We've been asked to tender for a batch of small load carriers for a regional water utility, and their framework would run to about 200 a year. Their crews haul pipe, pumps and pallets of fittings over muddy sites where a truck can't go. They want a low, flat-decked carrier on two rubber tracks, driven by radio by someone walking up to 20 m away. It must take a 1,200 x 800 pallet, 800 kg on the move and 1,000 kg standing, with the load's centre up to 350 mm above the deck. Ramps go to 10 degrees loaded and 30 empty, and it must stay put on the loaded ramp with the power off. It should turn on the spot on concrete with 400 kg aboard.

It has to pass a 1.1 m gate and ride on a trailer that takes 1.5 m of length and 350 kg. Keep the deck under 500 mm high and leave at least 80 mm of clearance between the tracks. We need 2.5 km/h and an hour and a half of loaded driving on the level per charge. The tender fixes 48 V, 3 kW of drive power and IP54. Anyone standing at either end must be able to cut the drives by hand, and that can't depend on software.

Price counts, but so do repairs by the utility's own fitters, so aim for the middle of the market. We're a steel fabricator with a small machine shop. Hard dies and moulds won't pay at this number, and we have only two good welders, so parts should find their own place in the jig.

## Design

**What the loads ask for**

I size with a 300 kg machine, so 1,100 kg laden, or 10.8 kN. I take rolling resistance as 8.5% of the weight, to be tested.

- Climbing 10 degrees laden: 10.8 x (0.174 + 0.085) = 2.8 kN, or 1.4 kN a track.
- Climbing 30 degrees empty: 2.94 x (0.50 + 0.085) = 1.7 kN.
- Standing load: 9.8 kN on the deck.

**Getting the load past the tracks**

1. *The deck lies over the tracks.* A deck between them would be about 630 mm wide, too narrow for the pallet. Mine is 1,250 x 1,000 at 445 mm, with 41 mm from the deck's edge to the highest lugs.

2. *The load goes down between the tracks.* Five 40 x 40 ribs under the deck lie on two 60 x 40 rails, then four posts, two cross tubes and a side beam inside each track. The posts' middles are only 51 mm from the beams' inner legs, so the more loaded cross tube sees 2.78 kN x 51 mm = 142 N m, about 17 MPa.

3. *The rails' overhang governs.* With 1,000 kg spread over five ribs, each rib puts 981 N on a rail. At the drive end's deck-screw hole that makes 981 x (342 + 42) mm = 377 N m. The drilled section has about 5.3 cm³, so the stress is about 72 MPa in S235.

**Turning against standing steady**

4. *Three rigid rollers a side, the end ones 640 mm apart.* Turning drag grows with this length. With 400 kg aboard and a friction of 0.8, each track needs 0.8 x 6.87 kN x 0.64/4 / 0.812 = 1.08 kN, plus 0.29 kN of rolling: 142 N m at the sprocket. A 1 m base would need about 204 N m, more than the drive has from rest.

5. *The price is a short footing.* The pallet's centre must stay within 50 mm of the middle rollers. With it 350 mm up, the laden machine tips at about 0.42 g. Only 200 kg may stand on an end of the deck alone, so it is loaded from the side. A pallet flush with the deck's drive end would stand 53 mm off, so two steel stops at each end hold it 20 to 36 mm off. Their tongues drop through slots in the deck and its end ribs, and lift out for long pipe. At 0.42 g, friction left out, 800 kg pushes each stop with 1.65 kN; 50 mm up that makes 82 N m, or 165 MPa in the 120 x 5 tongue. Four slots in the deck's side edges, doubled to 8 mm, take the hooks of lashing straps. A strap may pull 2.5 kN, 8 mm outside the edge's middle: 20 N m, about 150 MPa in the deck sheet. Loose legs that plug in at the rails' ends for loading are still missing: their length, their feet on soft ground and their load on the rails have to be worked out.

6. *No springs.* At walking pace the rubber does enough, and sprung arms would add pivots and height.

**Fitting two drives under a low deck**

7. *Worm gear motors lying along the tracks.* Two motors 228 mm long, end to end with planetary reducers of some 100 mm each, need 656 mm where 632 is free. A right-angle 40:1 worm box lets each motor lie along its track instead.

8. *What the drive gives.* Each 1.5 kW motor gives 4.8 N m at 3,000 rpm: 4.8 x 40 x 0.7 = 134 N m at 75 rpm. Nine teeth at 72 mm pitch make 2.9 km/h. The gearbox is the limit. The controller holds the mean current to 30 A of the rated 37, so 109 N m lasts, with more for 5 s in a minute. From rest the worm is only about 0.40 efficient, so the doubled peak torque gives 9.6 x 40 x 0.40 = 154 N m.

9. *A bearing unit beside the sprocket takes the track's pull.* At peak torque the sprocket sees 2.6 kN of pull plus 0.5 kN of pretension on each run, 3.6 kN in all. It hangs 61 mm outside the bearing, and the gearbox is 165 mm inside: 3.6 x (1 + 61/165) = 4.9 kN on the bearing, against 7.85 kN static. The 25 mm shaft bends with 220 N m there, 143 MPa; with 88 MPa of torsion that is about 210 MPa equivalent, against a yield of some 750 in heat-treated 42CrMo4. The bending alternates as the shaft turns: doubled for notches it is 286 MPa, under a fatigue limit near 450.

10. *The gearbox sets the shaft's line.* Its plate is bolted and dowelled to a lug on the frame. The bearing unit's M10 screws have 12 mm holes and are tightened after the gearbox's, so the two don't fight.

11. *Spring brakes on the motors.* Holding 1,100 kg on 10 degrees takes 97 N m a sprocket. A 2.5 N m brake gives 2.5 x 40 = 100 N m before worm friction helps.

**Keeping the tracks on and tight**

12. *Rollers straddle the guide horns; sprocket and idler run between them.* Driving with the sprocket leading pulls through the upper run, so the idler takes up to 2 x 3.1 = 6.2 kN. Its fork slides 60 mm in a guide and is set by an M16 rod with two nuts, at about 40 MPa of direct stress. There is no recoil spring, so a stone in the track loads the idler directly. What that puts on axle, fork and rod has to be worked out; if they can't bear it, the rod needs a spring.

13. *A polyethylene skid* carries the upper run when it sags.

**Power, heat and stopping**

14. *A 48 V, 50 Ah pack in a closed steel box between the tracks.* Level driving takes 0.92 kN x 0.81 m/s = 0.74 kW at the tracks, about 1.25 kW from the pack, so 2.4 kWh lasts roughly 1.9 hours.

15. *Two brake resistors outside the box.* A full pack can't accept the energy of a descent. Each resistor takes 57²/6.8 = 478 W. A laden 10-degree descent gives 0.96 kN x 0.81 m/s = 0.78 kW before losses.

16. *Hard-wired stops.* A red stop button at each end breaks the coils of contactor and brakes; the two are in series. The rotary main switch at the drive end cuts the same coils, but a bystander wouldn't know it for a stop, so the button sits 55 mm below it. It reaches 32 mm past the deck's edge and 4 mm past the tracks, so a knock there stops the drives and may break the button. It needs guard cheeks like those at the idler end.

17. *Cables.* Motor, panel, resistor and stop leads end in keyed plugs on sealed sockets in the box's walls. The motors' power leads sag by 18 mm, so their plugs can be drawn back. The deck carries no cable.

**Making 200 a year with two welders**

- Frame plates: laser-cut S235, folded where needed. Windows have 1.2 mm of play over the tubes, so parts locate each other in the jig.
- Tubes: sawn, with a vent where welding closes them; the deck's two end ribs are slotted on the mill.
- Deck, beams, pallet stops and lashing plates: laser-cut, edges rounded to 1 mm, folded where needed; powder coated.
- Rollers and idlers: sand-cast iron, turned. Patterns are cheap, and welded wheels would take welders' time.
- Sprockets: cast 42CrMo4, turned, broached and hardened.
- Shafts, axles and spacers: turned.
- Box, lid and panel: folded DC01 sheet.
- Bought: tracks, gear motors, bearing units, wheel bearings, seals, battery, controller, resistors, switchgear and radio.

**Assembly and service**

1. Weld and coat frame, deck and forks. Rails and deck pads are drilled from one template.
2. Seat the rollers and idlers in their saddles, shim and screw them.
3. Fit forks, tension nuts and skids.
4. Hang the bearing units loose, fit shafts, resistors and gear motors, tighten the units, then fit the sprockets.
5. Lever on the tracks with the idlers drawn back; tension and lock.
6. Fit box, electrics, battery and lid, then panel and stop button; plug in and test.
7. Lower the deck on two pins and put in four screws from below. Drop in the pallet stops.

Breaker and fuses are worked from outside the box. Changing the battery means lifting the deck off.

**Check against the brief**

- Pallet: met, on 1,250 x 1,000.
- 1,000 kg standing: met on calculated stress, 72 MPa in the rails. 800 kg moving: jolts to be tested.
- Load centre 350 mm up: met by calculation, 0.42 g. Braking on a laden 10-degree descent, the slope's own pull included, is estimated at 0.31 g, to be tested.
- 10 degrees laden: missed as a steady climb. It needs 144 N m a side against 109 lasting, so it does about 4 m at a time; the steady limit is near 6 degrees. The worm boxes must be a size larger, with 1.5 kW motors wound for 2,600 rpm, and must last at the motors' full 5.5 x 40 x 0.7 = 154 N m, at 2.5 km/h. That is only 7% over, on a guessed drag, so the climb must be tested; room, shafts and bearings have to be worked out.
- 30 degrees empty: torque met, 89 N m a side against 109 lasting; grip to be tested.
- Holding with power off: met, 100 N m against 97 before friction. Driven backward, the worm passes on about 2 - 1/0.7 = 0.57 of the torque, so the brake needs 97 x 0.57/40 = 1.4 N m of its 2.5. The hold must still be tested with worn linings; a stronger brake would stop harder, nearer to tipping.
- Spot turn with 400 kg: not shown. For 5 s at a time it has 154 N m against 142, only 8% over on a guessed friction. The new drives' doubled peak would give 11 x 40 x 0.40 = 176 N m; to be tested with them. Fully laden it must steer in arcs of 4 m radius or wider.
- Width 1.1 m: met, 1.0 m. Length 1.5 m: met, 1.34 m with the idler fully out.
- Mass 350 kg: estimates run from 263 to 302 kg without the changes listed below; to be weighed with them.
- Deck under 500 mm: met, 445. Clearance 80 mm: met, 100 under the cross tubes.
- Muddy sites: not shown. Laden, the tracks press on the ground with 10.8 kN / (2 x 0.18 x 0.64 m²) = 47 kPa; sinking and drag in mud must be measured.
- 2.5 km/h: met as drawn, 2.9 at rated speed. The new drives are rated at just 2.5, so they must be timed laden on a low battery.
- An hour and a half: estimated 1.9 hours, to be tested.
- 48 V: met. 3 kW: met as the motors' rating, but the gearboxes allow it only in short spells; about 2.4 kW lasts until the larger worm boxes are in.
- IP54: to be tested. The laser-cut edges of deck and beams are rounded before coating: on sharp ones the coat is thin and rust starts first, and hands lift the deck by them.
- Radio at 20 m: to be tested, above all toward the drive end, since the antenna is on the box's other end.
- Hand stop at both ends: met by wiring, with a red button at each end.
- 200 a year without hard dies: met, with sand castings and laser-cut plate. Whether two welders can keep up isn't known until the welding hours per machine are worked out.
- Parts that find their own place: partly met. Cross tubes and abutments do; gearbox lugs, posts, slide guides and skid posts depend on the jig, and so do the deck's end ribs and lashing plates, set by pegs through their slots. The posts, guides and skid posts need tabs and slots too, so the tubes must also be laser-cut, and the beams made left and right, since slots at both ends of one beam would run into the drive arms' welds; the lugs slide on over their tube and stay on the jig's pins, in their dowel holes.
- Repair by the utility's fitters: to be tested. The wheels run on standard bearings, but the battery needs the deck off.
- Middle price: not costed. Bought parts, castings and shop hours have to be added up before we tender.

**Still to be drawn**

The model that follows has none of these changes.

- Release waits for: the loading legs; the new drives; the drive end's button guard; the idler's load from a stone; the climbing, holding and braking tests on the laden ramp; the spot turn and the mud test.
- It also waits for the tabs and slots, since the brief wants parts that find their own place.

design.py (build123d, millimetres) builds the pieces and their assembly, and ends with product, the parts list, where each made piece names the folder of its shop programs. Its other words: bodies: what moves as one, the first standing still; joins: how the copies of a body hold; joints: a tree, each at 0 in the pose drawn; stops: copies that meet at the end of a range; couples: gears, screws, belts and cables; rolls: how it runs on the floor; cables: drawn only; order: each copy with the way it comes from, and how far; show: about six seconds of the product at work; along: threaded on before the wire is fixed; carries: the load of its use; yearly: how many are made in a year; spec: the ratings, loads, sizes and flows of such a product; drives: what moves each axis; tools: tool points with their payload. Part 1 of 4:

FILE: design.py
"""Radio-controlled load carrier on two rubber tracks: x across, the drive end toward -y, the floor at z = 0."""
import math
from functools import cache

from build123d import *


# ---- Stock
PLATE = 10
SQUARE, OBLONG, TUBE_WALL, TUBE_CORNER = 40, 60, 3, 6  # tubes 40 x 40 and 60 x 40
WINDOW_PLAY, WINDOW_CORNER = 1.2, 4.5  # laser-cut windows take the largest tube of EN 10219 and plate of EN 10029
FOAM_T, FOAM_SQUEEZE = 6, 2  # closed-cell EPDM
THIN, THIN_BEND = 2, 2  # box and panel
LID_T = 1.5  # lid and hood, bent to a radius of their thickness
CORNER_GAP = 0.2  # between flanges that are welded shut
CLEAR = {3: 3.4, 4: 4.5, 5: 5.5, 6: 6.6, 8: 9, 10: 11, 16: 17.5}
PITCH = {3: 0.5, 4: 0.7, 5: 0.8, 6: 1, 8: 1.25, 10: 1.5, 16: 2}
WASHER = {6: (6.4, 12, 1.6), 8: (8.4, 16, 1.6), 10: (10.5, 20, 2), 16: (17, 30, 3)}
LARGE_WASHER = {10: (10.5, 30, 2.5), "shaft": (10.5, 40, 5)}

# ---- Deck
DECK_W, DECK_L, DECK_Z, DECK_EDGE = 1000, 1250, 445, 45
DECK_T, DECK_BEND = 3, 3
CORNER_ANGLES = range(15, 91, 15)  # along an end flange's bend, where it runs on over a corner
RIB_COUNT, RIB_PITCH = 5, 300
RIB_L = DECK_W - 2 * (DECK_T + DECK_BEND)
RIB_Z = DECK_Z - DECK_T - SQUARE  # underside
RIB_YS = [(k - (RIB_COUNT - 1) / 2) * RIB_PITCH for k in range(RIB_COUNT)]
PAD_L, PAD_W = 44, 36
PAD_REACH = (SQUARE + PAD_L) / 2  # from the middle of the tube that it is welded to
PAD_YS = [y + PAD_REACH for y in RIB_YS[1::2]]  # clear of the brake resistors, for a driver from below
PILOT_Y, PILOT_HOLE, PILOT_MOUTH, DECK_HOLE = PAD_REACH, 10.5, 1, 13  # two pins set the deck on the rails; its screws have 1.5 of float each way
PALLET_STOP, PALLET_TONGUE = (170, 50), (120, DECK_T + SQUARE + 10)  # above the deck, and down through deck and end rib
PALLET_STOP_X, PALLET_STOP_Y = 365, 10.5  # in line with a pallet's outer blocks; outward from the end rib's middle, on the flat of the tube
LASH_PLATE, LASH_SLOT, LASH_Y, LASH_Z = (90, 34), (40, 16), 375, -26  # for straps' hooks; height from the deck's top

# ---- Track 180 x 72 x 39; heights count outward from its cords
TRACK_X, TRACK_W, TRACK_PITCH, LINKS = 406, 180, 72, 39
TRACK_IN, TRACK_OUT, TREAD = 13, 9, 28
TRACK_RUN, TRACK_EDGE = 62, (-3, 7)  # half width of the running face; inside and outside at the edge
LUG = [(18, -15), (31, -15), (31, 1), (57, 7), (83, -12), (83, 8), (58, 30), (31, 22), (31, 38), (18, 38)]
LUG_ROOT, LUG_FLANK = -2.5, 17
GROOVES, GROOVE_X, GROOVE_PITCH, GROOVE_DEPTH = 15, 22.5, 4, 0.7  # fine grooves along each lug
HORN_X, HORN_W, HORN_L, HORN_H = 25, 22, 32, 25
TOOTH_HOLE_W, TOOTH_HOLE_L = 24, 30

# ---- Wheels
TEETH, TOOTH_ANGLE = 9, 52
WHEEL_R = TEETH * TRACK_PITCH / (2 * math.pi) - TRACK_IN  # sprocket's root circle
SPROCKET_Y, SPROCKET_Z = -522, 228
SPROCKET_W, SPROCKET_TIP, SPROCKET_RIM, SPROCKET_WEB = 20, 106, 72, 14
SPROCKET_HUB, SPROCKET_HUB_L, SPROCKET_BORE = 58, 50, 30
TOOTH_ROOT, TOOTH_TIP = 21, 13  # the 42 mm bars of the track seat on the root circle
SPOKES, SPOKE_HOLE, SPOKE_R = 3, 34, 51
ROLLER_D, ROLLER_W, ROLLER_WAIST, ROLLER_DISH, DISH_FLOOR = 130, 122, 80, 112, 47
WAIST_DRAFT, ROLLER_CHAMFER = 12, 1
ROLLER_Y, ROLLER_PITCH = 28, 320
ROLLER_Z = TREAD + TRACK_IN + ROLLER_D / 2
ROLLER_YS = [ROLLER_Y + k * ROLLER_PITCH for k in (-1, 0, 1)]
IDLER_D, IDLER_W, IDLER_RIM, IDLER_WEB, IDLER_Y = 180, 24, 78, 12, 539
IDLER_HOLES, IDLER_HOLE, IDLER_HOLE_R, IDLER_CHAMFER = 5, 30, 55, 2
HUB_D, HUB_BORE, HUB_LIP, HUB_LEAD = 64, 41, 10, (0.5, 1.5)  # the lip holds the seal; its lead-in, across and along
DRAFT, CAST_FILLET = 2, 3
BEARING_ID, BEARING_OD, BEARING_W, BEARING_RING = 20, 47, 14, 28.6  # 6204
SEAT_D, JOURNAL_D = BEARING_OD - 0.015, BEARING_ID - 0.013  # the ring that turns is tight, M7; the ring that stands slides, g6
END_FLOAT, SHOULDER_GAP = 0.25, 1  # beside each inner ring, so that the screws put no thrust on the balls
WHEEL_SEAL, SEAL_SUNK = (30, BEARING_OD, 7), 0.5  # DIN 3760 AS
AXLE_SHOULDER, AXLE_THREAD, AXLE_DRILL = 25, 24, 30
SPACER_OD, SPACER_ID, SPACER_L, SPACER_FLOOR, SPACER_EDGE = WHEEL_SEAL[0], 20.2, 23, 4, 0.5
SPACER_NOSE = (27.3, 3)  # diameter and length of the taper that opens the seal's lips
SHIM = (10.5, SPACER_OD, 1)  # slid in once the wheel is seated, one on each side, thicker or thinner as the welded gap needs
SADDLE_R, SADDLE_LEG, SADDLE_PLAY, SADDLE_MOUTH = 23, 16, 0.4, 3
AXLE_END = BEARING_W + END_FLOAT + SPACER_L + SHIM[2]  # from the hub's shoulder to the plate
LEAD_IN = 0.8

# ---- Frame
BEAM_W, BEAM_TOP, BEAM_FOOT, BEAM_T, BEAM_BEND = 150, 194, 78, 5, 5
BEAM_L, BEAM_NOSE, BEAM_TOE = 636, 38, 12  # along the top; each leg runs on so much further; its corner
ROLLER_SEAT = BEAM_W / 2 - BEAM_T - AXLE_END  # from the middle to each bearing
BEAM_RIB_YS, BEAM_RIB_H, BEAM_RIB_CORNER = (-257, -140, 140, 257), 40, 8  # from the beam's middle, under arm and guide
CROSS_Y, CROSS_Z = 208, 130  # from the beam's middle
CROSS_YS = [ROLLER_Y - CROSS_Y, ROLLER_Y + CROSS_Y]
CROSS_L = 2 * (TRACK_X + BEAM_W / 2 - BEAM_T)
CROSS_TOP = CROSS_Z + OBLONG / 2
WINDOW_Z = CROSS_Z + WINDOW_PLAY / 2  # the cross tubes lie on their windows' sills
BEARER_Y, BEARER_L = -70, 2 * (TRACK_X - BEAM_W / 2)
RAIL_X, RAIL_L, RAIL_MITRE, RAIL_ACCESS = 280, 1160, 45, 22
POST_L, VENT = RIB_Z - OBLONG - CROSS_TOP, 4
POST_Z = CROSS_TOP + POST_L / 2
BAR_L, BAR_W, BAR_T, BAR_HOLE_X = 2 * RAIL_X + SQUARE, 30, 6, 105  # flat bars across the rails, with M6 holes
BAR_Y, CLIP_Y = 555, -425  # of the bars for panel and stop bracket, and of the one for the cable clips
ARM_X, ARM_HALF, ARM_FOOT, ARM_TOE, ARM_HOLE = 361, 52, 200, 18, 42
DRIVE_TUBE_Y, DRIVE_TUBE_Z = -355, 196
MOUNT_R, MOUNT_TAIL, MOUNT_FOOT = 65, 139, -84  # gearbox plate, from the sprocket's axis
MOUNT_BOLTS = [(u, v) for u in (86, 116) for v in (-68, -28)]  # 25 clear of the lug's weld
DOWELS, DOWEL_D, DOWEL_TIGHT, DOWEL_SLIP = [(101, -48), (90, -3)], 10, 9.97, 10.1  # they carry the gearbox's torque
LUG_FROM, LUG_TO, LUG_TOP = 70, 205, 12

# ---- Tensioner and skid
SLIDE, SLIDE_WALL, SLIDE_L, SLIDE_CAP, SLIDE_PLAY = 50, 4, 260, 20, 0.6
SLIDE_RANGE = [-45, 15]  # from slack, to fit the track, to where a worn track is taut
IDLER_Z = BEAM_TOP + SLIDE_PLAY + SLIDE / 2
ROD_RISE = 6  # above the slide's middle, for a spanner's head between nuts and beam
ROD_Z = IDLER_Z + ROD_RISE
GUIDE_Y, GUIDE_L = 250, 170
FORK_W, FORK_H, FORK_REACH, FORK_NOSE = 96, 80, 100, 36  # between the cheeks; axle to yoke; axle to tip
IDLER_SEAT = FORK_W / 2 - AXLE_END
YOKE_Y, YOKE_LAND = IDLER_Y - FORK_REACH - PLATE, 6
SLIDE_END = YOKE_Y - SLIDE_L - SLIDE_CAP
ABUTMENT_W, ABUTMENT_H, ABUTMENT_TAB = 100, 58, 60
ABUTMENT_FOOT = (116, 80)
ROD_L = 200
SKID_Y, SKID_L, SKID_W, SKID_H, SKID_RAMP, SKID_BOLT = -120, 140, 20, 58, 12, 25
SKID_TOP, SKID_BOLT_Z, SKID_POST_L = 314, 270, 80

# ---- Gear motor: NMRV063 case with 80 spigot and M8 x 14 on a 95 circle, motor face 80B14
GEAR_X, RATIO, CENTRES = 180, 40, 63
CASE_L, CASE_W, CASE_LOW, CASE_HIGH = 144, 103, 72, 102
CASE_CORE, CASE_POCKET, CASE_WALL = 33, 38, 6
CASE_FEET, FOOT_X, FOOT_HOLE = ((-50, 50), (-50, 80)), 42.5, 8.5  # places along y and along z
FACE_X, FACE_D, SPIGOT, FACE_PCD, FACE_THREAD = 53, 110, 80, 95, 14
FACE_HOLES = [(FACE_PCD / 2 * math.cos(k * math.tau / 8), FACE_PCD / 2 * math.sin(k * math.tau / 8)) for k in range(8)]
FACE_POCKET = (8, 15, 5)  # between the bolt holes: across, along the circle, deep
OUTPUT_L, OUTPUT_D, COVER_D = 112, 45, 120
INPUT_Y, INPUT_D, INPUT_PCD, INPUT_SHAFT = 95, 120, 100, 19
WORM_D, WORM_WHEEL_W, WHEEL_ROOM = 26, 24, 56
CAP_D, CAP_EAR, OIL_PLUG = 52, 25, (-12, 22)
OUTPUT_BEARING, WORM_BEARING, INPUT_BEARING = (45, 75, 16), (25, 52, 15), (30, 55, 13)  # 6009, 6205, 6006
OUTPUT_SEAL, INPUT_SEAL, LIP_PRESS = (45, 65, 8), (30, 47, 7), 0.3
OUTPUT_BEARING_X, OUTPUT_SEAL_X, WORM_SEAT, INPUT_SEAL_Y = 22, 46, 50, 66
MOTOR_D, MOTOR_RIBS, MOTOR_RIB_D, COWL_D = 112, 24, 123, 128
MOTOR_FROM, MOTOR_TO, SHIELD_T, MOTOR_L = 18, 140, 12, 228  # from the flange face
STATOR_D, ROTOR_D, AIR_GAP, STACK_FROM, STACK_L = 104, 60, 0.5, 40, 72
BRAKE_D, BRAKE_L, BRAKE_BORE, BRAKE_DISC, FAN_Z = 87, 36.3, 14, 60, 200
COWL_BEVEL, COWL_RIBS = (12, 14), 12
GRILLE_D, GRILLE_HOLE, GRILLE_PITCH, COWL_PAD = 88, 7, 9, (44, 12, 36)  # the pad's length, width and height above the axis
OUTLET_X, OUTLET_Z, OUTLET_PITCH, LEAD_SAG = 80, 82, 22, 18  # the sag leaves room to pull the power plug
MOUNT_X = GEAR_X + FACE_X
WORM_Z = SPROCKET_Z + CENTRES
MOTOR_RPM, MOTOR_TORQUE, GEAR_EFFICIENCY = 3000, 4.8, 0.7
BRAKE_TORQUE = 2.5  # holds more than the rated pull, and stops the laden machine at 0.24 g, where it would tip at 0.40

# ---- Drive shaft and its UCF205 bearing unit
UNIT_SIDE, UNIT_HUB, UNIT_BOLTS, UNIT_HOLE, UNIT_FLANGE, UNIT_H = 95, 68, 70, 12, 14, 27
UNIT_MIDDLE, UNIT_SEAT, UNIT_OUTER_W, UNIT_RING, UNIT_RING_L, UNIT_RING_Z = 16, 52, 17, 33.7, 34.1, 1.7
SHAFT_D, SHAFT_COLLAR = 25, 36
SHAFT_SHORT, SHAFT_PROUD = 1, 1.5  # the outer washer clamps the sprocket; the inner one stays clear of the gearbox's hub
SHAFT_X = GEAR_X - OUTPUT_L / 2 - SHAFT_PROUD
SLIP, SHAFT_FILLET = 0.02, 0.8  # the shaft is h7 in its hubs
COLLAR_FROM = ARM_X - UNIT_RING_Z - SHAFT_X
COLLAR_TO = TRACK_X - SPROCKET_HUB_L / 2 - SHAFT_X
SHAFT_L = COLLAR_TO + SPROCKET_HUB_L - SHAFT_SHORT
KEY_W, KEY_H, KEY_SHAFT, KEY_HUB = 8, 7, 4, 3.3  # DIN 6885
KEYWAYS = [(GEAR_X - SHAFT_X, 80, SHAFT_D), (TRACK_X - SHAFT_X, 40, SPROCKET_BORE)]  # middle, length, on diameter

# ---- Battery box and electrics, all
BOX_W, BOX_L, BOX_H, BOX_Y, BOX_FLANGE = 440, 550, 190, 205, 24
BOX_FLOOR, BOX_TOP = CROSS_TOP + THIN, CROSS_TOP + BOX_H
BOX_FRONT, BOX_BACK = BOX_Y - BOX_L / 2, BOX_Y + BOX_L / 2
RIM_LENGTHS = BOX_W + 2 * BOX_FLANGE, BOX_L + 2 * (THIN_BEND - CORNER_GAP)  # at the ends, along the sides
BOX_BOLT_X, BOX_HOLE = 197, 10.5
BOX_BOLTS = [(s * BOX_BOLT_X, y) for y in (BEARER_Y + PAD_REACH, CROSS_YS[1] - PAD_REACH) for s in (-1, 1)]
SEAL_RING, SEAL_BORE, SEAL_LIP = (12.6, 16, 1.5), 10.7, 0.22  # bonded seal M10
LID_EDGE, LID_LIP, LID_PLAY = 9.5, 14, 3  # screws from the flange's edge
LID_SCREWS = [(s * (BOX_W / 2 + BOX_FLANGE - LID_EDGE), t * 200) for s in (-1, 1) for t in (-1, 0, 1)] + [
    (s * 120, t * (BOX_L / 2 + BOX_FLANGE - LID_EDGE)) for s in (-1, 1) for t in (-1, 1)]
LID_STOP_D, LID_STOP_L, GASKET_HOLE = 7.1, 6, 7.5  # clinch standoffs M5 stop the lid, which squeezes its gasket by a third
LID_Z = BOX_TOP - THIN + LID_STOP_L + LID_T
BATTERY, BATTERY_Y, BATTERY_POLES, POLE_Z, POLE_W = (340, 220, 170), 292, (20, 130), 140, 22
HANDLE_X, HANDLE_WELL, HANDLE_D = 110, (90, 120, 45), 16
BATTERY_PAD_W, BATTERY_PAD_X = 30, 120
BATTERY_Z = BOX_FLOOR + FOAM_T - FOAM_SQUEEZE
STRAP_W, STRAP_FOOT, STRAP_TAB, STRAP_PLAY = 50, 41, 20, 1.5
STRAP_IN, STRAP_H = BATTERY[0] + STRAP_PLAY, BATTERY_Z + BATTERY[2] - BOX_FLOOR
FLOOR_STUD_L = 15  # clinch studs, which leave no hole in the floor
LOCK_NUT = {4: (7, 3.2, 6.6, 5), 5: (8, 4.7, 7.5, 6.2), 6: (10, 5.2, 9.4, 7), 10: (16, 8.4, 15, 11.4)}  # spanner, hexagon's height, collar, height
TRAY_W, TRAY_FROM, TRAY_TO, TRAY_T = 360, -62, 170, 6
TRAY_Z = BOX_FLOOR + TRAY_T
TRAY_STUDS = [(s * 168, y) for y in (-48, 70) for s in (-1, 1)]
EAR_T = 5
CONTROLLER, CONTROLLER_AT, CONTROLLER_EARS = (240, 130, 50), (0, 10), [(s * 128, t * 45) for s in (-1, 1) for t in (-1, 1)]
FIN_ROW, SOCKET_ROW, STUD_ROW, STUD_XS, COMMAND_X, CHOPPER_X, SOCKET_H = -34, 5, 45, (60, 100), -100, 111, 10
CONTACTOR_AT, CONTACTOR_D, CONTACTOR_H, CONTACTOR_STUD, CONTACTOR_EARS = (118, 128), 50, 60, 12, [(-34, 0), (34, 0)]
RECEIVER, RECEIVER_AT, RECEIVER_EARS = (26, 46, 16), (-160, 20), [(0, -30), (0, 30)]
BOARD, BOARD_AT, BOARD_T, STANDOFF = (150, 70), (-90, 130), 1.6, 10
BOARD_HOLES = [(s * (BOARD[0] / 2 - 5), t * (BOARD[1] / 2 - 5)) for s in (-1, 0, 1) for t in (-1, 1)]
BOARD_PLUGS = {"supply": (66, 12), "panel": (52, -29), "stop": (-52, 29), "contactor": (50, 29), "left brake": (-20, 29), "right brake": (20, 29),
               "receiver": (-52, -29), "controller": (-20, -29)}
SUPPLY_PITCH, SUPPLY_PLUG_H = 3.96, 16.5  # the supply's plug is a latching JST VH, which fits none of the other sockets, all JST XH
BOARD_TOP = TRAY_Z + STANDOFF + BOARD_T
GLAND_D, GLAND_TAIL, GLAND_FLATS, GLAND_H, GLAND_BORE, GLAND_NUT = 16, 7, 19, 23, 10, (22, 5)
WALL_PLAY, WALL_FLAT = 0.3, 1  # of a thread in its hole; depth of the flat that keeps a socket, holder or breaker from turning
# By the thread that passes the wall: flange's diameter and height, tail, nose's diameter and length; the plug; the nut's spanner and thickness
WALL_SOCKET = {16: (20, 4, 15, 12, 9), 25: (32, 4, 20, 22, 12), 32: (40, 5, 25, 30, 14)}
WALL_PLUG, WALL_NUT = {16: (20, 55), 25: (29, 70), 32: (38, 85)}, {16: (19, 3), 25: (32, 6), 32: (41, 7)}
ELBOW = (30, 35)  # the angled plug: height of its bend, and reach
# In the walls: x, height and thread
MOTOR_PORTS, HALL_PORTS, BRAKE_PORTS = ([(s * x, WORM_Z + k * 29, d) for s in (-1, 1)] for x, k, d in ((85, 0, 32), (42, -1, 16), (42, 1, 16)))
PANEL_PORT, CHARGE_PORT = (0, 272, 16), (0, 318, 25)
RESISTOR_PORTS = [(s * 195, 226, 16) for s in (-1, 1)]
STOP_PORT, ANTENNA_PORT = (-190, 270, 16), (-190, 315, 12)
BREAKER_PORT, CHARGE_FUSE_PORT, CONTROL_FUSE_PORT = (90, 235, 16), (160, 255, 16), (20, 215, 16)
BREAKER, BREAKER_STUD, BREAKER_BUSH, LEVER_PIVOT, LEVER_THROW = (38, 63, 47), 20, 12, 8, 24
ANTENNA_STUD = 12
HOLDER_D, HOLDER_L, HOLDER_THREAD, HOLDER_TAG = 13, 45, 12, 8
CHARGE_LEAD, PANEL_LEAD = 10, 8  # over their sheaths
CLIP_W, CLIP_T, CLIP_BEND, CLIP_LEGS, CLIP_LINER, CLIP_LINER_W = 15, 1, 1.5, 2.2, 1.8, 17.4
CLIP_REACH, CLIP_RUN, CLIP_ARC = {CHARGE_LEAD: 14.5, PANEL_LEAD: 14}, {CHARGE_LEAD: 5.5, PANEL_LEAD: 5}, {CHARGE_LEAD: 284, PANEL_LEAD: 280}
CLIP_R = {d: d / 2 + CLIP_LINER + CLIP_T for d in CLIP_REACH}

# ---- Brake resistors, one in the open air on each side of the box, all
RESISTOR, RESISTOR_EARS = (305, 60, 30), [(u * 160, v * 20) for u in (-1, 1) for v in (-1, 1)]
RESISTOR_AT, RESISTOR_OUTLET = (14, RESISTOR_PORTS[0][1] - POST_Z), 18  # from the middle of its plate; height of its lead above the plate
SHIELD, SHIELD_X = (2 * CROSS_Y + SQUARE, 120, 3), RAIL_X - SQUARE / 2  # the plate lies on the posts' inner faces
SHIELD_HOLES, SHIELD_HOLE, POST_STUD_L = [(u * CROSS_Y, v * 40) for u in (-1, 1) for v in (-1, 1)], 8.5, 16  # the holes clear the studs' flanges
SHIELD_WINDOW, SHIELD_WINDOW_AT = (30, 36, 6), (-172, RESISTOR_AT[1])  # the lead's plug passes here
CLINCH_BODY, CLINCH_SHANK = (7.9, 2), (5.4, 0.9)  # self-clinching nut M4

# ---- Panel
PANEL_W, PANEL_H, PANEL_Y, PANEL_CORNER = 245, 114, 618, 10
PANEL_ROW, PANEL_STOP_ROW = 25, 80  # below the top
SOCKET_X, SOCKET_HOLE, SOCKET_SCREWS = -58, 24, 41
SWITCH_HOLE, SWITCH_BEZEL, SWITCH_RIM, SWITCH_DEPTH = 22.3, 34, 9, 45
METER_X, METER, METER_HOLE, METER_DEPTH = 54, (53, 30), (49, 26), 20
CONTACT_W = 38
HOOD_W, HOOD_H, HOOD_D, HOOD_ROW, HOOD_EAR = 184, 96, 52, 54, 22  # over the terminals behind the panel
HOOD_STUD_X, HOOD_STUD_L, HOOD_HOLE, HOOD_LAND = 106, 12, 5, 2  # the gasket reaches so far on each side of a wall
HOOD_SLEEVE = (6.2, 10, FOAM_T - FOAM_SQUEEZE)
GASKET_OUTLINE, GASKET_EYE = (HOOD_W + 2 * HOOD_EAR, HOOD_H + 2 * HOOD_LAND, 4), 10.5  # length, width, corner; hole for a sleeve
GASKET_OPENING = (*(size - 2 * (LID_T + HOOD_LAND) for size in (HOOD_W, HOOD_H)), 2)
HOOD_GLANDS = [(s * SOCKET_X, HOOD_ROW - PANEL_ROW) for s in (-1, 1)]

# ---- Stop button at the idler end, all
STOP_Z, STOP_RISE, STOP_DEPTH, STOP_TRAVEL = 345, 39, 47, 5  # the head's top and the contacts' foot count from the lid
STOP_RECESS = 10  # of the head, behind the deck's edge and the bracket's cheeks
STOP_BOX, STOP_BASE_H, STOP_BOX_H, STOP_BOX_CORNER = 68, 30, 53, 5
STOP_FIXINGS = [(s * 20, s * 27) for s in (-1, 1)]
STOP_Y = DECK_L / 2 - STOP_RECESS - STOP_RISE - STOP_BOX_H  # the box's back
GUARD_GAP, GUARD_H, GUARD_DEPTH = 140, 96, DECK_L / 2 - STOP_Y  # a palm passes between the cheeks
GUARD_DROP, GUARD_CORNER = 18, 12  # the cheeks fall away under the deck's rib and edge
GUARD_WINDOW, GUARD_WINDOW_AT = 50, (55, 3)  # the button is seen from the sides through these

# ---- Transmitter, lying on the deck with its head toward +x
RADIO_AT, RADIO_L, RADIO_W, RADIO_LOW, RADIO_TOP = (-372, -252), 182, 166, 11, 56
GIMBAL_X, GIMBAL_Y, GIMBAL_D, GIMBAL_SUNK = 20, 50, 44, 8
SCREEN_X, SCREEN = -55, (48, 64)
FASCIA_X, FASCIA = 56, (64, 36)
DIAL_AT, RADIO_SHOULDER = (68, -50), [(67, 83), (88, 51)]
STEM, STICK_D = 6, 4

SIDES = (-1, 1)
ON, UNDER = (Align.CENTER, Align.CENTER, Align.MIN), (Align.CENTER, Align.CENTER, Align.MAX)
CUT = Mode.SUBTRACT


def slope(degrees):
    return math.tan(math.radians(degrees))


def strip(corners, t, bend):
    """Section of bent sheet, from the corners of its middle line."""
    with BuildSketch() as section:
        with BuildLine():
            FilletPolyline(*corners, radius=bend + t / 2)
        trace(line_width=t)
    return section.sketch


def channel(width, depth, t, bend):
    """Section of a channel with its back on top, at y = 0."""
    x = (width - t) / 2
    return strip([(-x, -depth), (-x, -t / 2), (x, -t / 2), (x, -depth)], t, bend)


def tube(w, h, wall):
    with BuildSketch() as section:
        RectangleRounded(w, h, TUBE_CORNER)
        RectangleRounded(w - 2 * wall, h - 2 * wall, TUBE_CORNER - wall, mode=CUT)
    return section.sketch


def corners_at(sketch, points):
    return [v for v in sketch.vertices() if any(math.dist((v.X, v.Y), p) < 0.01 for p in points)]


def vented_tube(length, height=SQUARE):
    with BuildPart() as part:
        extrude(Plane.YZ * tube(SQUARE, height, TUBE_WALL), amount=length / 2, both=True)
        Cylinder(VENT / 2, height, align=UNDER, mode=CUT)
    return part.part


def pan(width, length, depth, t, bend):
    """Sheet with four edges turned down, as it leaves the brake; the end flanges overlap the side ones."""
    knee = t + bend
    with BuildPart() as part:
        extrude(Plane.XZ * channel(width, depth, t, bend), amount=length / 2 - knee, both=True)
        extrude(Plane.YZ * channel(length, depth, t, bend), amount=width / 2 - knee, both=True)
        with BuildSketch(Plane.XY.offset(-knee)):
            with GridLocations(0, length - t, 1, 2):
                Rectangle(width, t)
            with GridLocations(width - t, 0, 2, 1):
                Rectangle(t, length - 2 * (t + CORNER_GAP))
        extrude(amount=knee - depth)
    return part.part


# ================================================================ Deck

def deck_corner():
    """What runs on past the end of a bend about the x axis, from its top to its flange at +y: it reaches further, the further it has turned."""
    knee = DECK_T + DECK_BEND
    with BuildPart() as corner:
        for angle in CORNER_ANGLES:
            turn = math.radians(angle)
            with BuildSketch(Plane((0, 0, 0), x_dir=(1, 0, 0), z_dir=(0, -math.cos(turn), math.sin(turn)))):
                with Locations((0, DECK_BEND + DECK_T / 2)):
                    Rectangle(knee * math.sin(turn), 2 * DECK_T, align=(Align.MIN, Align.CENTER))
        loft(ruled=True)
        with BuildSketch(Plane.YZ):
            Circle(knee)
            Circle(DECK_BEND, mode=CUT)
        extrude(amount=2 * knee, both=True, mode=Mode.INTERSECT)
    return Pos(DECK_W / 2 - knee, DECK_L / 2 - knee, -knee) * corner.part


def make_deck_sheet():  # the end flanges' bends run on over the corners; the weld in their seams, which is ground flush, is not drawn
    corner = deck_corner()
    with BuildPart() as corners:
        add(corner)
        mirror(about=Plane.YZ)
        mirror(about=Plane.XZ)
    with BuildPart() as deck:
        add(pan(DECK_W, DECK_L, DECK_EDGE, DECK_T, DECK_BEND))
        add(corners.part)
        for s in SIDES:
            extrude(tongue_slots(s * (RIB_YS[-1] + PALLET_STOP_Y)), amount=2 * DECK_T, both=True, mode=CUT)
        with BuildSketch(Plane.YZ):
            with Locations(*[(s * LASH_Y, LASH_Z) for s in SIDES]):
                SlotOverall(*LASH_SLOT)
        extrude(amount=DECK_W, both=True, mode=CUT)
    return deck.part


def make_deck_rib():
    return vented_tube(RIB_L)


def tongue_slots(y):
    """Where the tongues of two pallet stops pass; the slots' round ends need the extra length."""
    with BuildSketch() as slots:
        with Locations((-PALLET_STOP_X, y), (PALLET_STOP_X, y)):
            SlotOverall(PALLET_TONGUE[0] + 4, BEAM_T + WINDOW_PLAY)
    return slots.sketch


def make_end_rib():
    """A deck rib with slots for two pallet stops; the deck's end is toward +y."""
    with BuildPart() as rib:
        add(make_deck_rib())
        extrude(tongue_slots(PALLET_STOP_Y), amount=SQUARE, both=True, mode=CUT)
    return rib.part


def make_pallet_stop():
    """Its shoulders rest on the deck, at y = 0; it lifts out for long loads."""
    with BuildPart() as stop:
        with BuildSketch() as outline:
            Rectangle(*PALLET_STOP, align=(Align.CENTER, Align.MIN))
            fillet(outline.vertices().group_by(Axis.Y)[-1], 10)
            Rectangle(*PALLET_TONGUE, align=(Align.CENTER, Align.MAX))
        extrude(amount=BEAM_T)
    return stop.part


def make_lashing_plate():
    """Doubles the deck's side flange from inside, round a slot for a strap's hook."""
    with BuildPart() as plate:
        with BuildSketch():
            RectangleRounded(*LASH_PLATE, 6)
            SlotOverall(*LASH_SLOT, mode=CUT)
        extrude(amount=BEAM_T)
    return plate.part


def pad_with(d):
    with BuildPart() as pad:
        Box(PAD_W, PAD_L, PLATE, align=ON)
        Hole(d / 2)
    return pad.part


def make_deck_pad():  # four more hold the box
    return pad_with(10)


def make_pilot_pad():
    return pad_with(DOWEL_TIGHT)


# ================================================================ Frame

def beam_leg():
    """Outline of a beam's leg, heights from the beam's top."""
    knee, depth, half = BEAM_T + BEAM_BEND, BEAM_TOP - BEAM_FOOT, BEAM_L / 2
    end = [(half, -knee), (half + BEAM_NOSE, BEAM_TOE - depth), (half + BEAM_NOSE - BEAM_TOE, -depth)]
    return end + [(-y, z) for y, z in reversed(end)]


def make_side_beam():
    """The cross tubes pass through the windows of the leg at -x and butt on the other leg."""
    with BuildPart() as beam:
        extrude(Plane.XZ * channel(BEAM_W, BEAM_TOP - BEAM_FOOT, BEAM_T, BEAM_BEND), amount=BEAM_L, both=True)
        with BuildSketch(Plane.YZ):
            Polygon(*reversed(beam_leg()), (BEAM_L / 2, 1), (-BEAM_L / 2, 1), align=None)
            with Locations(*[(y - ROLLER_Y, ROLLER_Z - BEAM_TOP) for y in ROLLER_YS]):
                Circle(CLEAR[10] / 2, mode=CUT)
        extrude(amount=BEAM_W, both=True, mode=Mode.INTERSECT)
        with BuildSketch(Plane.YZ):
            with Locations((-CROSS_Y, WINDOW_Z - BEAM_TOP), (CROSS_Y, WINDOW_Z - BEAM_TOP)):
                RectangleRounded(SQUARE + WINDOW_PLAY, OBLONG + WINDOW_PLAY, WINDOW_CORNER)
        extrude(amount=-BEAM_W, mode=CUT)
        Box(ABUTMENT_TAB + WINDOW_PLAY, PLATE + WINDOW_PLAY, 2 * BEAM_T, mode=CUT)
    return beam.part


def make_beam_rib():
    """Leads the load on a beam's top into its legs."""
    with BuildPart() as rib:
        with BuildSketch() as outline:
            Rectangle(BEAM_W - 2 * BEAM_T - WINDOW_PLAY, BEAM_RIB_H, align=(Align.CENTER, Align.MAX))
            chamfer(outline.vertices().group_by(Axis.Y)[-1], BEAM_RIB_CORNER)
        extrude(amount=BEAM_T)
    return rib.part


def make_axle_saddle():
    """Welded inside a beam's leg or a fork's cheek, open toward +x: it guides an axle's spacer to the screw hole, and bears its load."""
    gap = SPACER_OD + SADDLE_PLAY
    with BuildPart() as saddle:
        with BuildSketch() as outline:
            with Locations((SADDLE_LEG, 0)):
                SlotCenterToCenter(2 * SADDLE_LEG, 2 * SADDLE_R)
                SlotCenterToCenter(2 * SADDLE_LEG, gap, mode=CUT)
            split(bisect_by=Plane.YZ.offset(SADDLE_LEG), keep=Keep.BOTTOM)
            chamfer(corners_at(outline, [(SADDLE_LEG, s * gap / 2) for s in SIDES]), SADDLE_MOUTH)
        extrude(amount=BEAM_T)
    return saddle.part


def make_cross_tube():
    return vented_tube(CROSS_L, OBLONG)


def make_box_bearer():
    return vented_tube(BEARER_L)


def make_drive_tube():
    return vented_tube(2 * ARM_X)


def make_post():
    return vented_tube(POST_L)


def make_rail():
    """Drilled once the frame is welded, from the same template as the deck's pads."""
    with BuildPart() as rail:
        extrude(Plane.XZ * tube(SQUARE, OBLONG, TUBE_WALL), amount=RAIL_L, both=True)
        with BuildSketch(Plane.YZ):
            Trapezoid(RAIL_L + OBLONG * slope(RAIL_MITRE), OBLONG, 90 - RAIL_MITRE, rotation=180)
        extrude(amount=SQUARE, both=True, mode=Mode.INTERSECT)
        with Locations(*[(0, y) for y in PAD_YS]):
            Cylinder(DECK_HOLE / 2, OBLONG, align=ON, mode=CUT)
            Cylinder(RAIL_ACCESS / 2, OBLONG, align=UNDER, mode=CUT)  # the screw, its washer and its driver pass here
        with Locations((0, PILOT_Y, OBLONG / 2)):
            CounterSinkHole(PILOT_HOLE / 2, PILOT_HOLE / 2 + PILOT_MOUTH, 2 * TUBE_WALL, 90)
    return rail.part


def make_panel_bar():
    with BuildPart() as bar:
        Box(BAR_L, BAR_W, BAR_T)
        with GridLocations(2 * BAR_HOLE_X, 0, 2, 1):
            Hole(3)
    return bar.part


def make_drive_arm():
    heel, seat = ROLLER_Y - BEAM_L / 2 - SPROCKET_Y, BEAM_TOP - SPROCKET_Z
    shoulder = (ROLLER_Y + BEAM_RIB_YS[0] - SPROCKET_Y, ARM_HALF)
    with BuildPart() as arm:
        with BuildSketch() as outline:
            Polygon((-ARM_HALF, -ARM_HALF), (heel - 35, -ARM_HALF - 8), (heel, seat), (heel + ARM_FOOT, seat), (heel + ARM_FOOT, seat + ARM_TOE),
                    shoulder, (-ARM_HALF, ARM_HALF), align=None)
            fillet(corners_at(outline, [(-ARM_HALF, -ARM_HALF), (-ARM_HALF, ARM_HALF), shoulder]), ARM_HALF - UNIT_BOLTS / 2)
        extrude(amount=PLATE)
        Hole(ARM_HOLE / 2)
        with GridLocations(UNIT_BOLTS, UNIT_BOLTS, 2, 2):
            Hole(UNIT_HOLE / 2)  # with the unit's own holes, 2 mm of float each way
    return arm.part


def make_gearbox_lug():
    """Finished before it is welded; the jig holds it by its dowel holes."""
    with BuildPart() as lug:
        with BuildSketch() as outline:
            Polygon((LUG_FROM, MOUNT_FOOT), (MOUNT_TAIL + 6, MOUNT_FOOT), (LUG_TO, -60), (LUG_TO, LUG_TOP), (LUG_FROM, LUG_TOP), align=None)
            fillet(outline.vertices(), 8)
            with Locations((DRIVE_TUBE_Y - SPROCKET_Y, DRIVE_TUBE_Z - SPROCKET_Z - WINDOW_PLAY / 2)):  # it hangs on the tube's top
                RectangleRounded(SQUARE + WINDOW_PLAY, SQUARE + WINDOW_PLAY, WINDOW_CORNER, mode=CUT)
        extrude(amount=PLATE)
        with Locations(*MOUNT_BOLTS):
            Hole(5)
        with Locations(*DOWELS):
            Hole(DOWEL_TIGHT / 2)
    return lug.part


def make_gearbox_plate():
    with BuildPart() as plate:
        with BuildSketch() as outline:
            with BuildLine():
                nose = CenterArc((0, 0), MOUNT_R, 58, 197)
                Polyline(nose @ 1, (LUG_FROM, MOUNT_FOOT), (MOUNT_TAIL, MOUNT_FOOT), (MOUNT_TAIL, -10), nose @ 0)
            make_face()
            fillet(outline.vertices().group_by(Axis.X)[-1], 8)
        extrude(amount=PLATE)
        Hole(SPIGOT / 2)  # H7, for the gearbox's spigot
        chamfer([e for e in plate.edges().filter_by(GeomType.CIRCLE) if abs(e.radius - SPIGOT / 2) < 0.01], LEAD_IN)
        for points, d in ((FACE_HOLES, CLEAR[8]), (MOUNT_BOLTS, CLEAR[10]), (DOWELS, DOWEL_SLIP)):
            with Locations(*points):
                Hole(d / 2)
    return plate.part


# ================================================================ Tensioner and skid

GUIDE_W, GUIDE_H = SLIDE + 2 * (SLIDE_PLAY + BEAM_T), SLIDE + 2 * SLIDE_PLAY + BEAM_T


def make_slide_guide():
    with BuildPart() as guide:
        extrude(Plane.XZ * channel(GUIDE_W, GUIDE_H, BEAM_T, BEAM_BEND), amount=GUIDE_L / 2, both=True)
    return guide.part


def make_abutment():
    with BuildPart() as abutment:
        with BuildSketch() as outline:
            Rectangle(ABUTMENT_W, ABUTMENT_H, align=(Align.CENTER, Align.MIN))
            chamfer(outline.vertices().group_by(Axis.Y)[-1], 14)
            Rectangle(ABUTMENT_TAB, BEAM_T + PLATE, align=(Align.CENTER, Align.MAX))
        extrude(amount=PLATE)
        with Locations((0, ROD_Z - BEAM_TOP)):
            Hole(CLEAR[16] / 2)
    return abutment.part


def make_abutment_foot():
    """Doubles the beam's top from below, and holds the abutment's tab, which the track's pull presses against one side of the slot."""
    with BuildPart() as foot:
        with BuildSketch():
            RectangleRounded(*ABUTMENT_FOOT, 8)
            Rectangle(ABUTMENT_TAB + WINDOW_PLAY, PLATE + WINDOW_PLAY, mode=CUT)
        extrude(amount=PLATE)
    return foot.part


def make_slide_tube():
    with BuildPart() as slide:
        extrude(tube(SLIDE, SLIDE, SLIDE_WALL), amount=SLIDE_L)
    return slide.part


def make_slide_cap():
    side = SLIDE - SLIDE_WALL  # the weld lies in the step, below the sliding faces
    with BuildPart() as cap:
        with BuildSketch():
            RectangleRounded(side, side, TUBE_CORNER - SLIDE_WALL / 2)
        extrude(amount=SLIDE_CAP)
        with Locations((0, -ROD_RISE)):
            Hole(8)
    return cap.part


def make_fork_yoke():
    with BuildPart() as yoke:
        with BuildSketch():
            RectangleRounded(FORK_W + 2 * (PLATE + YOKE_LAND), FORK_H, 4)
        extrude(amount=PLATE)
        Hole(6)  # drains and vents the slide
    return yoke.part


def make_fork_cheek():
    with BuildPart() as cheek:
        with BuildSketch() as outline:
            with Locations((-FORK_REACH, 0)):
                Rectangle(FORK_REACH + FORK_NOSE, FORK_H, align=(Align.MIN, Align.CENTER))
            fillet(outline.vertices().group_by(Axis.X)[-1], 20)
        extrude(amount=PLATE)
        Hole(CLEAR[10] / 2)
    return cheek.part


def make_skid_post():
    with BuildPart() as post:
        with BuildSketch() as outline:
            Rectangle(SKID_POST_L, SKID_BOLT_Z - BEAM_TOP + 15, align=(Align.CENTER, Align.MIN))
            fillet(outline.vertices().group_by(Axis.Y)[-1], 8)
        extrude(amount=PLATE)
        with Locations(*[(s * SKID_BOLT, SKID_BOLT_Z - BEAM_TOP) for s in SIDES]):
            Hole(4)
    return post.part


def make_skid():
    half = SKID_L / 2
    with BuildPart() as skid:
        with BuildSketch():
            Polygon((-half, -SKID_H), (half, -SKID_H), (half, -SKID_RAMP), (half - 3 * SKID_RAMP, 0), (3 * SKID_RAMP - half, 0), (-half, -SKID_RAMP), align=None)
        extrude(amount=SKID_W)
        with Locations(*[(s * SKID_BOLT, SKID_BOLT_Z - SKID_TOP) for s in SIDES]):
            Hole(CLEAR[8] / 2)
    return skid.part


# ================================================================ Wheels, axles and shaft

def hub_bore(seat):
    """One half of a wheel's bore, from the hub's face inward: lead-in, seat of seal and 6204, shoulder."""
    r, face = SEAT_D / 2, seat + BEARING_W + HUB_LIP
    return [(r + HUB_LEAD[0], face), (r, face - HUB_LEAD[1]), (r, seat), (HUB_BORE / 2, seat), (HUB_BORE / 2, 0)]


def roller_section(stock=0):
    """Two dished rims on a waist that clears the guide horns; with stock, the casting."""
    hub, rim, face, edge = HUB_D / 2, ROLLER_D / 2, ROLLER_W / 2, ROLLER_CHAMFER
    boss = ROLLER_SEAT + BEARING_W + HUB_LIP
    lean = slope(WAIST_DRAFT)
    waist = (hub, ROLLER_WAIST / 2 - (rim - hub) * lean)
    dish, root = (ROLLER_DISH / 2, DISH_FLOOR), (hub, DISH_FLOOR)
    if stock:
        core = HUB_BORE / 2 - stock
        inside = [(hub, boss + stock), (core, boss + stock), (core, 0)]
    else:
        inside = [(hub, boss), *hub_bore(ROLLER_SEAT)]
    tread = [(rim + stock, ROLLER_WAIST / 2 + stock * lean), (rim + stock, face + stock - (rim + stock - dish[0]) * lean)] if stock else [
        (rim - edge, ROLLER_WAIST / 2 - edge * lean), (rim, ROLLER_WAIST / 2 + edge), (rim, face - edge), (rim - edge, face)]
    with BuildSketch() as section:
        Polygon((hub, 0), waist, *tread, (dish[0], face + stock), dish, root, *inside, align=None)
        fillet(corners_at(section, [waist, dish]), CAST_FILLET)
        fillet(corners_at(section, [root]), CAST_FILLET - 0.5)
        mirror(about=Plane.XZ)
    return section.sketch


def make_roller():
    with BuildPart() as roller:
        revolve(Plane.XZ * roller_section(), axis=Axis.Z)
    return roller.part


def web_section(inside, hub, hub_face, web, rim, rim_face, tread):
    """Hub, web and rim of a wheel that is cast flat, with draft from its middle plane."""
    lean = slope(DRAFT)
    roots = [(hub + (hub_face - web) * lean, web), (rim - (rim_face - web) * lean, web)]
    with BuildSketch() as section:
        Polygon(*tread, (rim, rim_face), roots[1], roots[0], (hub, hub_face), *inside, align=None)
        fillet(corners_at(section, roots), min(CAST_FILLET, rim_face - web - 0.5))
        mirror(about=Plane.XZ)
    return section.sketch


def cored_holes(radius, count, d):
    """Holes that widen both ways from the parting."""
    with BuildPart() as holes:
        with BuildSketch():
            with PolarLocations(radius, count):
                Circle(d / 2)
        extrude(amount=IDLER_W, both=True, taper=-DRAFT)
    return holes.part


def idler_body(inside, tread, stock=0):
    """The idler between the given bore and tread."""
    face = IDLER_SEAT + BEARING_W + HUB_LIP + stock
    with BuildPart() as idler:
        revolve(Plane.XZ * web_section(inside, HUB_D / 2, face, IDLER_WEB / 2, IDLER_RIM, IDLER_W / 2, tread), axis=Axis.Z)
        add(cored_holes(IDLER_HOLE_R, IDLER_HOLES, IDLER_HOLE), mode=CUT)
    return idler.part


def make_idler():
    r, half = IDLER_D / 2, IDLER_W / 2
    return idler_body(hub_bore(IDLER_SEAT), [(r, 0), (r, half - IDLER_CHAMFER), (r - IDLER_CHAMFER, half)])


def sprocket_body(inside, stock=0):
    """The sprocket as it is cast, round the given bore; the teeth lean in from the parting."""
    half = SPROCKET_W / 2
    with BuildPart() as sprocket:
        with BuildSketch():
            Circle(WHEEL_R - 0.1)
            with PolarLocations(WHEEL_R - 2, TEETH):
                Polygon((0, -TOOTH_ROOT / 2), (9, -TOOTH_ROOT / 2 + 2), (SPROCKET_TIP - WHEEL_R + 2, -TOOTH_TIP / 2),
                        (SPROCKET_TIP - WHEEL_R + 2, TOOTH_TIP / 2), (9, TOOTH_ROOT / 2 - 2), (0, TOOTH_ROOT / 2), align=None)
        extrude(amount=half, taper=DRAFT)
        mirror(about=Plane.XY)
        Hole(SPROCKET_RIM + 4)
        revolve(Plane.XZ * web_section(inside, SPROCKET_HUB / 2, SPROCKET_HUB_L / 2 + stock, SPROCKET_WEB / 2, SPROCKET_RIM, half,
                                       [(SPROCKET_RIM + 6, 0), (SPROCKET_RIM + 6, half)]), axis=Axis.Z)
        add(cored_holes(SPOKE_R, SPOKES, SPOKE_HOLE), rotation=(0, 0, 180 / SPOKES), mode=CUT)
    return sprocket.part


def make_sprocket():
    r, face = SPROCKET_BORE / 2, SPROCKET_HUB_L / 2
    with BuildPart() as sprocket:
        add(sprocket_body([(r + LEAD_IN, face), (r, face - LEAD_IN), (r, 0)]))
        Box(r + KEY_HUB, KEY_W, SPROCKET_HUB_L, align=(Align.MIN, Align.CENTER, Align.CENTER), mode=CUT)
    return sprocket.part


def tapped_end(z, way):
    """Section of the M10 hole in the end at z of an axle or shaft, from the axis outward."""
    core = (10 - PITCH[10]) / 2
    return [(r, z + way * depth) for r, depth in ((0, AXLE_DRILL + core * slope(20)), (core, AXLE_DRILL), (core, AXLE_THREAD), (5, AXLE_THREAD), (5, 0.5), (5.5, 0))]


def axle_half(seat):
    return seat + AXLE_END - SHIM[2] - SPACER_FLOOR  # the screws clamp the spacers' floors on the axle's ends


def axle(seat):
    half, r, shoulder = axle_half(seat), JOURNAL_D / 2, seat - SHOULDER_GAP
    with BuildPart() as part:
        with BuildSketch(Plane.XZ):
            Polygon((0, 0), (AXLE_SHOULDER / 2, 0), (AXLE_SHOULDER / 2, shoulder), (r, shoulder), (r, half - LEAD_IN), (r - LEAD_IN, half),
                    *reversed(tapped_end(half, -1)), align=None)
            mirror(about=Plane.XZ)
        revolve(axis=Axis.Z)
    return part.part


def make_roller_axle():
    return axle(ROLLER_SEAT)


def make_idler_axle():
    return axle(IDLER_SEAT)


def ring(bore, outside, height, edge=0):
    with BuildPart() as part:
        Cylinder(outside / 2, height, align=ON)
        Hole(bore / 2)
        if edge:
            chamfer(part.edges().filter_by(GeomType.CIRCLE), edge)
    return part.part


def make_axle_spacer():
    """A cup on the axle's end, with its nose at z = 0: it keeps the bearing in, and the seal runs on it."""
    r, bore, hole, floor, edge = SPACER_OD / 2, SPACER_ID / 2, CLEAR[10] / 2, SPACER_L - SPACER_FLOOR, SPACER_EDGE
    with BuildPart() as spacer:
        with BuildSketch(Plane.XZ) as section:
            Polygon((bore + edge, 0), (SPACER_NOSE[0] / 2, 0), (r, SPACER_NOSE[1]), (r, SPACER_L - edge), (r - edge, SPACER_L), (hole, SPACER_L),
                    (hole, floor), (bore, floor), (bore, edge), align=None)
            fillet(corners_at(section, [(bore, floor)]), edge)
        revolve(axis=Axis.Z)
    return spacer.part


def make_shaft_washer():
    return ring(*LARGE_WASHER["shaft"])

def make_drive_shaft():
    r, collar, seat = (SHAFT_D - SLIP) / 2, SHAFT_COLLAR / 2, (SPROCKET_BORE - SLIP) / 2
    with BuildPart() as shaft:
        with BuildSketch(Plane.XZ) as section:
            Polygon(*tapped_end(0, 1), (r - LEAD_IN, 0), (r, LEAD_IN), (r, COLLAR_FROM), (collar, COLLAR_FROM), (collar, COLLAR_TO), (seat, COLLAR_TO),
                    (seat, SHAFT_L - LEAD_IN), (seat - LEAD_IN, SHAFT_L), *reversed(tapped_end(SHAFT_L, -1)), align=None)
            fillet(corners_at(section, [(r, COLLAR_FROM), (seat, COLLAR_TO)]), SHAFT_FILLET)
        revolve(axis=Axis.Z)
        for middle, length, d in KEYWAYS:
            with BuildSketch(Plane.YZ.offset(d / 2 - KEY_SHAFT)):
                with Locations((0, middle)):
                    SlotOverall(length, KEY_W, rotation=90)
            extrude(amount=KEY_H, mode=CUT)
    return shaft.part


# ================================================================ Battery box and panels

FRONT_PORTS = [*MOTOR_PORTS, *HALL_PORTS, *BRAKE_PORTS, *RESISTOR_PORTS, PANEL_PORT, CHARGE_PORT]
BACK_PORTS = [STOP_PORT, ANTENNA_PORT, BREAKER_PORT, CHARGE_FUSE_PORT, CONTROL_FUSE_PORT]


def flatted(d, depth=WALL_FLAT):
    """A round with a flat on top."""
    with BuildSketch() as section:
        Circle(d / 2)
        with Locations((0, d / 2 - depth)):
            Rectangle(d, d, align=(Align.CENTER, Align.MIN), mode=CUT)
    return section.sketch


def wall_openings(ports):
    """The holes of a wall, heights from the box's underside."""
    with BuildSketch() as openings:
        for x, z, d in ports:
            with Locations((x, z - CROSS_TOP)):
                if (x, z, d) == ANTENNA_PORT:
                    Circle((d + WALL_PLAY) / 2)
                else:
                    add(flatted(d + WALL_PLAY))
    return openings.sketch


def floor_holes():
    return [(x, y - BOX_Y, d) for points, d in ((BOX_BOLTS, BOX_HOLE), (TRAY_STUDS, 5), (STRAP_STUDS, 6)) for x, y in points]


STRAP_STUDS = [(s * BOX_BOLT_X, BATTERY_Y) for s in SIDES]


def make_battery_box():
    # The seam welds that shut the corners of box, rim and lid against water are not drawn
    knee = THIN + THIN_BEND
    with BuildPart() as box:
        for plane, across, along in ((Plane.XZ, BOX_W, BOX_L), (Plane.YZ, BOX_L, BOX_W)):
            x, low, high = (across - THIN) / 2, THIN / 2, BOX_H - THIN / 2
            half = [(x, low), (x, high), (across / 2 + BOX_FLANGE, high)]
            extrude(plane * strip([(-u, v) for u, v in reversed(half)] + half, THIN, THIN_BEND), amount=along / 2 - knee, both=True)
        with BuildSketch(Plane.XY.offset(knee)):  # the walls run on to the corners
            with GridLocations(0, BOX_L - THIN, 1, 2):
                Rectangle(BOX_W, THIN)
            with GridLocations(BOX_W - THIN, 0, 2, 1):
                Rectangle(THIN, BOX_L - 2 * (THIN + CORNER_GAP))
        extrude(amount=BOX_H - 2 * knee)
        with BuildSketch(Plane.XY.offset(BOX_H)):  # so do the rims, to carry the gasket all round
            with GridLocations(0, BOX_L + BOX_FLANGE + THIN_BEND, 1, 2):
                Rectangle(RIM_LENGTHS[0], BOX_FLANGE - THIN_BEND)
            with GridLocations(BOX_W + BOX_FLANGE + THIN_BEND, 0, 2, 1):
                Rectangle(BOX_FLANGE - THIN_BEND, RIM_LENGTHS[1])
        extrude(amount=-THIN)
        for x, y, d in floor_holes() + [(x, y, LID_STOP_D) for x, y in LID_SCREWS]:
            with Locations((x, y)):
                Hole(d / 2)
        for ports, way in ((FRONT_PORTS, -1), (BACK_PORTS, 1)):
            extrude(Plane.XZ * wall_openings(ports), amount=BOX_L, dir=(0, way, 0), mode=CUT)
    return box.part


LID_W, LID_L = (size + 2 * (BOX_FLANGE + LID_PLAY + LID_T) for size in (BOX_W, BOX_L))


def make_box_lid():
    with BuildPart() as lid:
        add(pan(LID_W, LID_L, LID_LIP, LID_T, LID_T))
        with Locations(*LID_SCREWS):
            Hole(CLEAR[5] / 2)
    return lid.part


def make_lid_gasket():
    """Drawn free, so it stands into rim and lid by its squeeze."""
    with BuildPart() as gasket:
        with BuildSketch():
            RectangleRounded(BOX_W + 2 * BOX_FLANGE, BOX_L + 2 * BOX_FLANGE, BOX_FLANGE)
            RectangleRounded(BOX_W, BOX_L, 4, mode=CUT)
        extrude(amount=FOAM_T)
        with Locations(*LID_SCREWS):
            Hole(GASKET_HOLE / 2)
    return gasket.part


def make_battery_pad():
    with BuildPart() as pad:
        Box(BATTERY_PAD_W, BATTERY[1], FOAM_T, align=ON)
    return pad.part


def make_battery_strap():
    x, low, high = (STRAP_IN + DECK_T) / 2, DECK_T / 2, STRAP_H + DECK_T / 2
    half = [(x, high), (x, low), (STRAP_IN / 2 + STRAP_FOOT, low)]
    with BuildPart() as strap:
        extrude(Plane.XZ * strip([(-u, v) for u, v in reversed(half)] + half, DECK_T, DECK_BEND), amount=STRAP_W / 2, both=True)
        with BuildSketch(Plane.YZ):  # two arms hook over the battery's long edges
            with Locations((0, STRAP_H + DECK_T)):
                add(channel(BATTERY[1] + STRAP_PLAY + 2 * DECK_T, STRAP_TAB, DECK_T, DECK_BEND))
        extrude(amount=STRAP_W / 2, both=True)
        with GridLocations(2 * BOX_BOLT_X, 0, 2, 1):
            Hole(CLEAR[6] / 2)
    return strap.part


def spread(at, points):
    return [(at[0] + x, at[1] + y) for x, y in points]


EAR_SCREWS = spread(CONTROLLER_AT, CONTROLLER_EARS) + spread(CONTACTOR_AT, CONTACTOR_EARS) + spread(RECEIVER_AT, RECEIVER_EARS)
BOARD_SCREWS, RESISTOR_SCREWS = spread(BOARD_AT, BOARD_HOLES), spread(RESISTOR_AT, RESISTOR_EARS)


def make_mounting_plate():
    """Carries the electrics, and spreads the controller's heat into the box's floor."""
    with BuildPart() as plate:
        with BuildSketch():
            with Locations((0, (TRAY_FROM + TRAY_TO) / 2)):
                RectangleRounded(TRAY_W, TRAY_TO - TRAY_FROM, 6)
        extrude(amount=TRAY_T)
        for points, d in ((TRAY_STUDS, CLEAR[5]), (EAR_SCREWS, 4), (BOARD_SCREWS, 3)):
            with Locations(*points):
                Hole(d / 2)
    return plate.part


def make_resistor_plate():
    """Spreads a brake resistor's heat; it is left bright, and so screens the box from it."""
    with BuildPart() as plate:
        with BuildSketch():
            RectangleRounded(*SHIELD[:2], 6)
            with Locations(SHIELD_WINDOW_AT):
                RectangleRounded(*SHIELD_WINDOW, mode=CUT)
        extrude(amount=SHIELD[2])
        for points, d in ((SHIELD_HOLES, SHIELD_HOLE), (RESISTOR_SCREWS, CLINCH_SHANK[0])):
            with Locations(*points):
                Hole(d / 2)
    return plate.part


def make_interface_board():
    with BuildPart() as board:
        Box(*BOARD, BOARD_T, align=ON)
        with Locations(*BOARD_HOLES):
            Hole(1.6)
    return board.part


def panel_openings():
    with BuildSketch() as openings:
        with Locations((SOCKET_X, -PANEL_ROW)):
            Circle(SOCKET_HOLE / 2)
            with GridLocations(SOCKET_SCREWS, 0, 2, 1):
                Circle(CLEAR[4] / 2)
        with Locations((0, -PANEL_ROW)):
            Circle(SWITCH_HOLE / 2)
            Rectangle(3.2, 13, align=(Align.CENTER, Align.MIN))  # IEC 60947-5-1 notch
        with Locations((METER_X, -PANEL_ROW)):
            Rectangle(*METER_HOLE)
        with Locations((0, -PANEL_STOP_ROW)):
            Circle(SWITCH_HOLE / 2)
    return openings.sketch


def make_control_panel():
    """It hangs by its top flange from a panel bar; its face is y = 0 and looks toward -y."""
    screw = PANEL_Y - BAR_Y
    with BuildPart() as panel:
        extrude(Plane.YZ * strip([(THIN / 2, -PANEL_H), (THIN / 2, -THIN / 2), (screw + BAR_W / 2, -THIN / 2)], THIN, THIN_BEND), amount=PANEL_W / 2, both=True)
        fillet(panel.edges().filter_by(Axis.Y).group_by(Axis.Z)[0], PANEL_CORNER)
        with Locations(*[(s * BAR_HOLE_X, screw) for s in SIDES]):
            Hole(CLEAR[6] / 2)
        extrude(Plane.XZ * panel_openings(), amount=THIN, both=True, mode=CUT)
    return panel.part


def guard_cheek():
    """Outline of a cheek of the stop bracket: x outward from the stop box's back, y up from the button's axis."""
    top = RIB_Z - STOP_Z
    nose = [(GUARD_DEPTH, top - GUARD_H), (GUARD_DEPTH, top - GUARD_DROP)]
    with BuildSketch() as cheek:
        Polygon((BEAM_BEND, top - GUARD_H), *nose, (BAR_Y + BAR_W / 2 + BEAM_T - STOP_Y, top), (BEAM_BEND, top), align=None)
        fillet(corners_at(cheek, nose), GUARD_CORNER)
        with Locations(GUARD_WINDOW_AT):
            Circle(GUARD_WINDOW / 2, mode=CUT)
    return cheek.sketch


def make_stop_bracket():
    """A channel that is welded under a panel bar: the stop box sits on its web at z = 0, and its cheeks guard the button."""
    top = RIB_Z - STOP_Z
    x = (GUARD_GAP + BEAM_T) / 2
    with BuildPart() as bracket:
        extrude(Plane.XZ.offset(-top) * strip([(-x, GUARD_DEPTH), (-x, -BEAM_T / 2), (x, -BEAM_T / 2), (x, GUARD_DEPTH)], BEAM_T, BEAM_BEND), amount=GUARD_H, dir=(0, -1, 0))
        with BuildSketch(Plane.ZY):
            add(guard_cheek())
            with Locations((BEAM_BEND, top)):
                Rectangle(2 * BEAM_T + BEAM_BEND, GUARD_H, align=(Align.MAX, Align.MAX))
        extrude(amount=GUARD_GAP, both=True, mode=Mode.INTERSECT)
        with Locations(*STOP_FIXINGS):
            Hole(2)
    return bracket.part
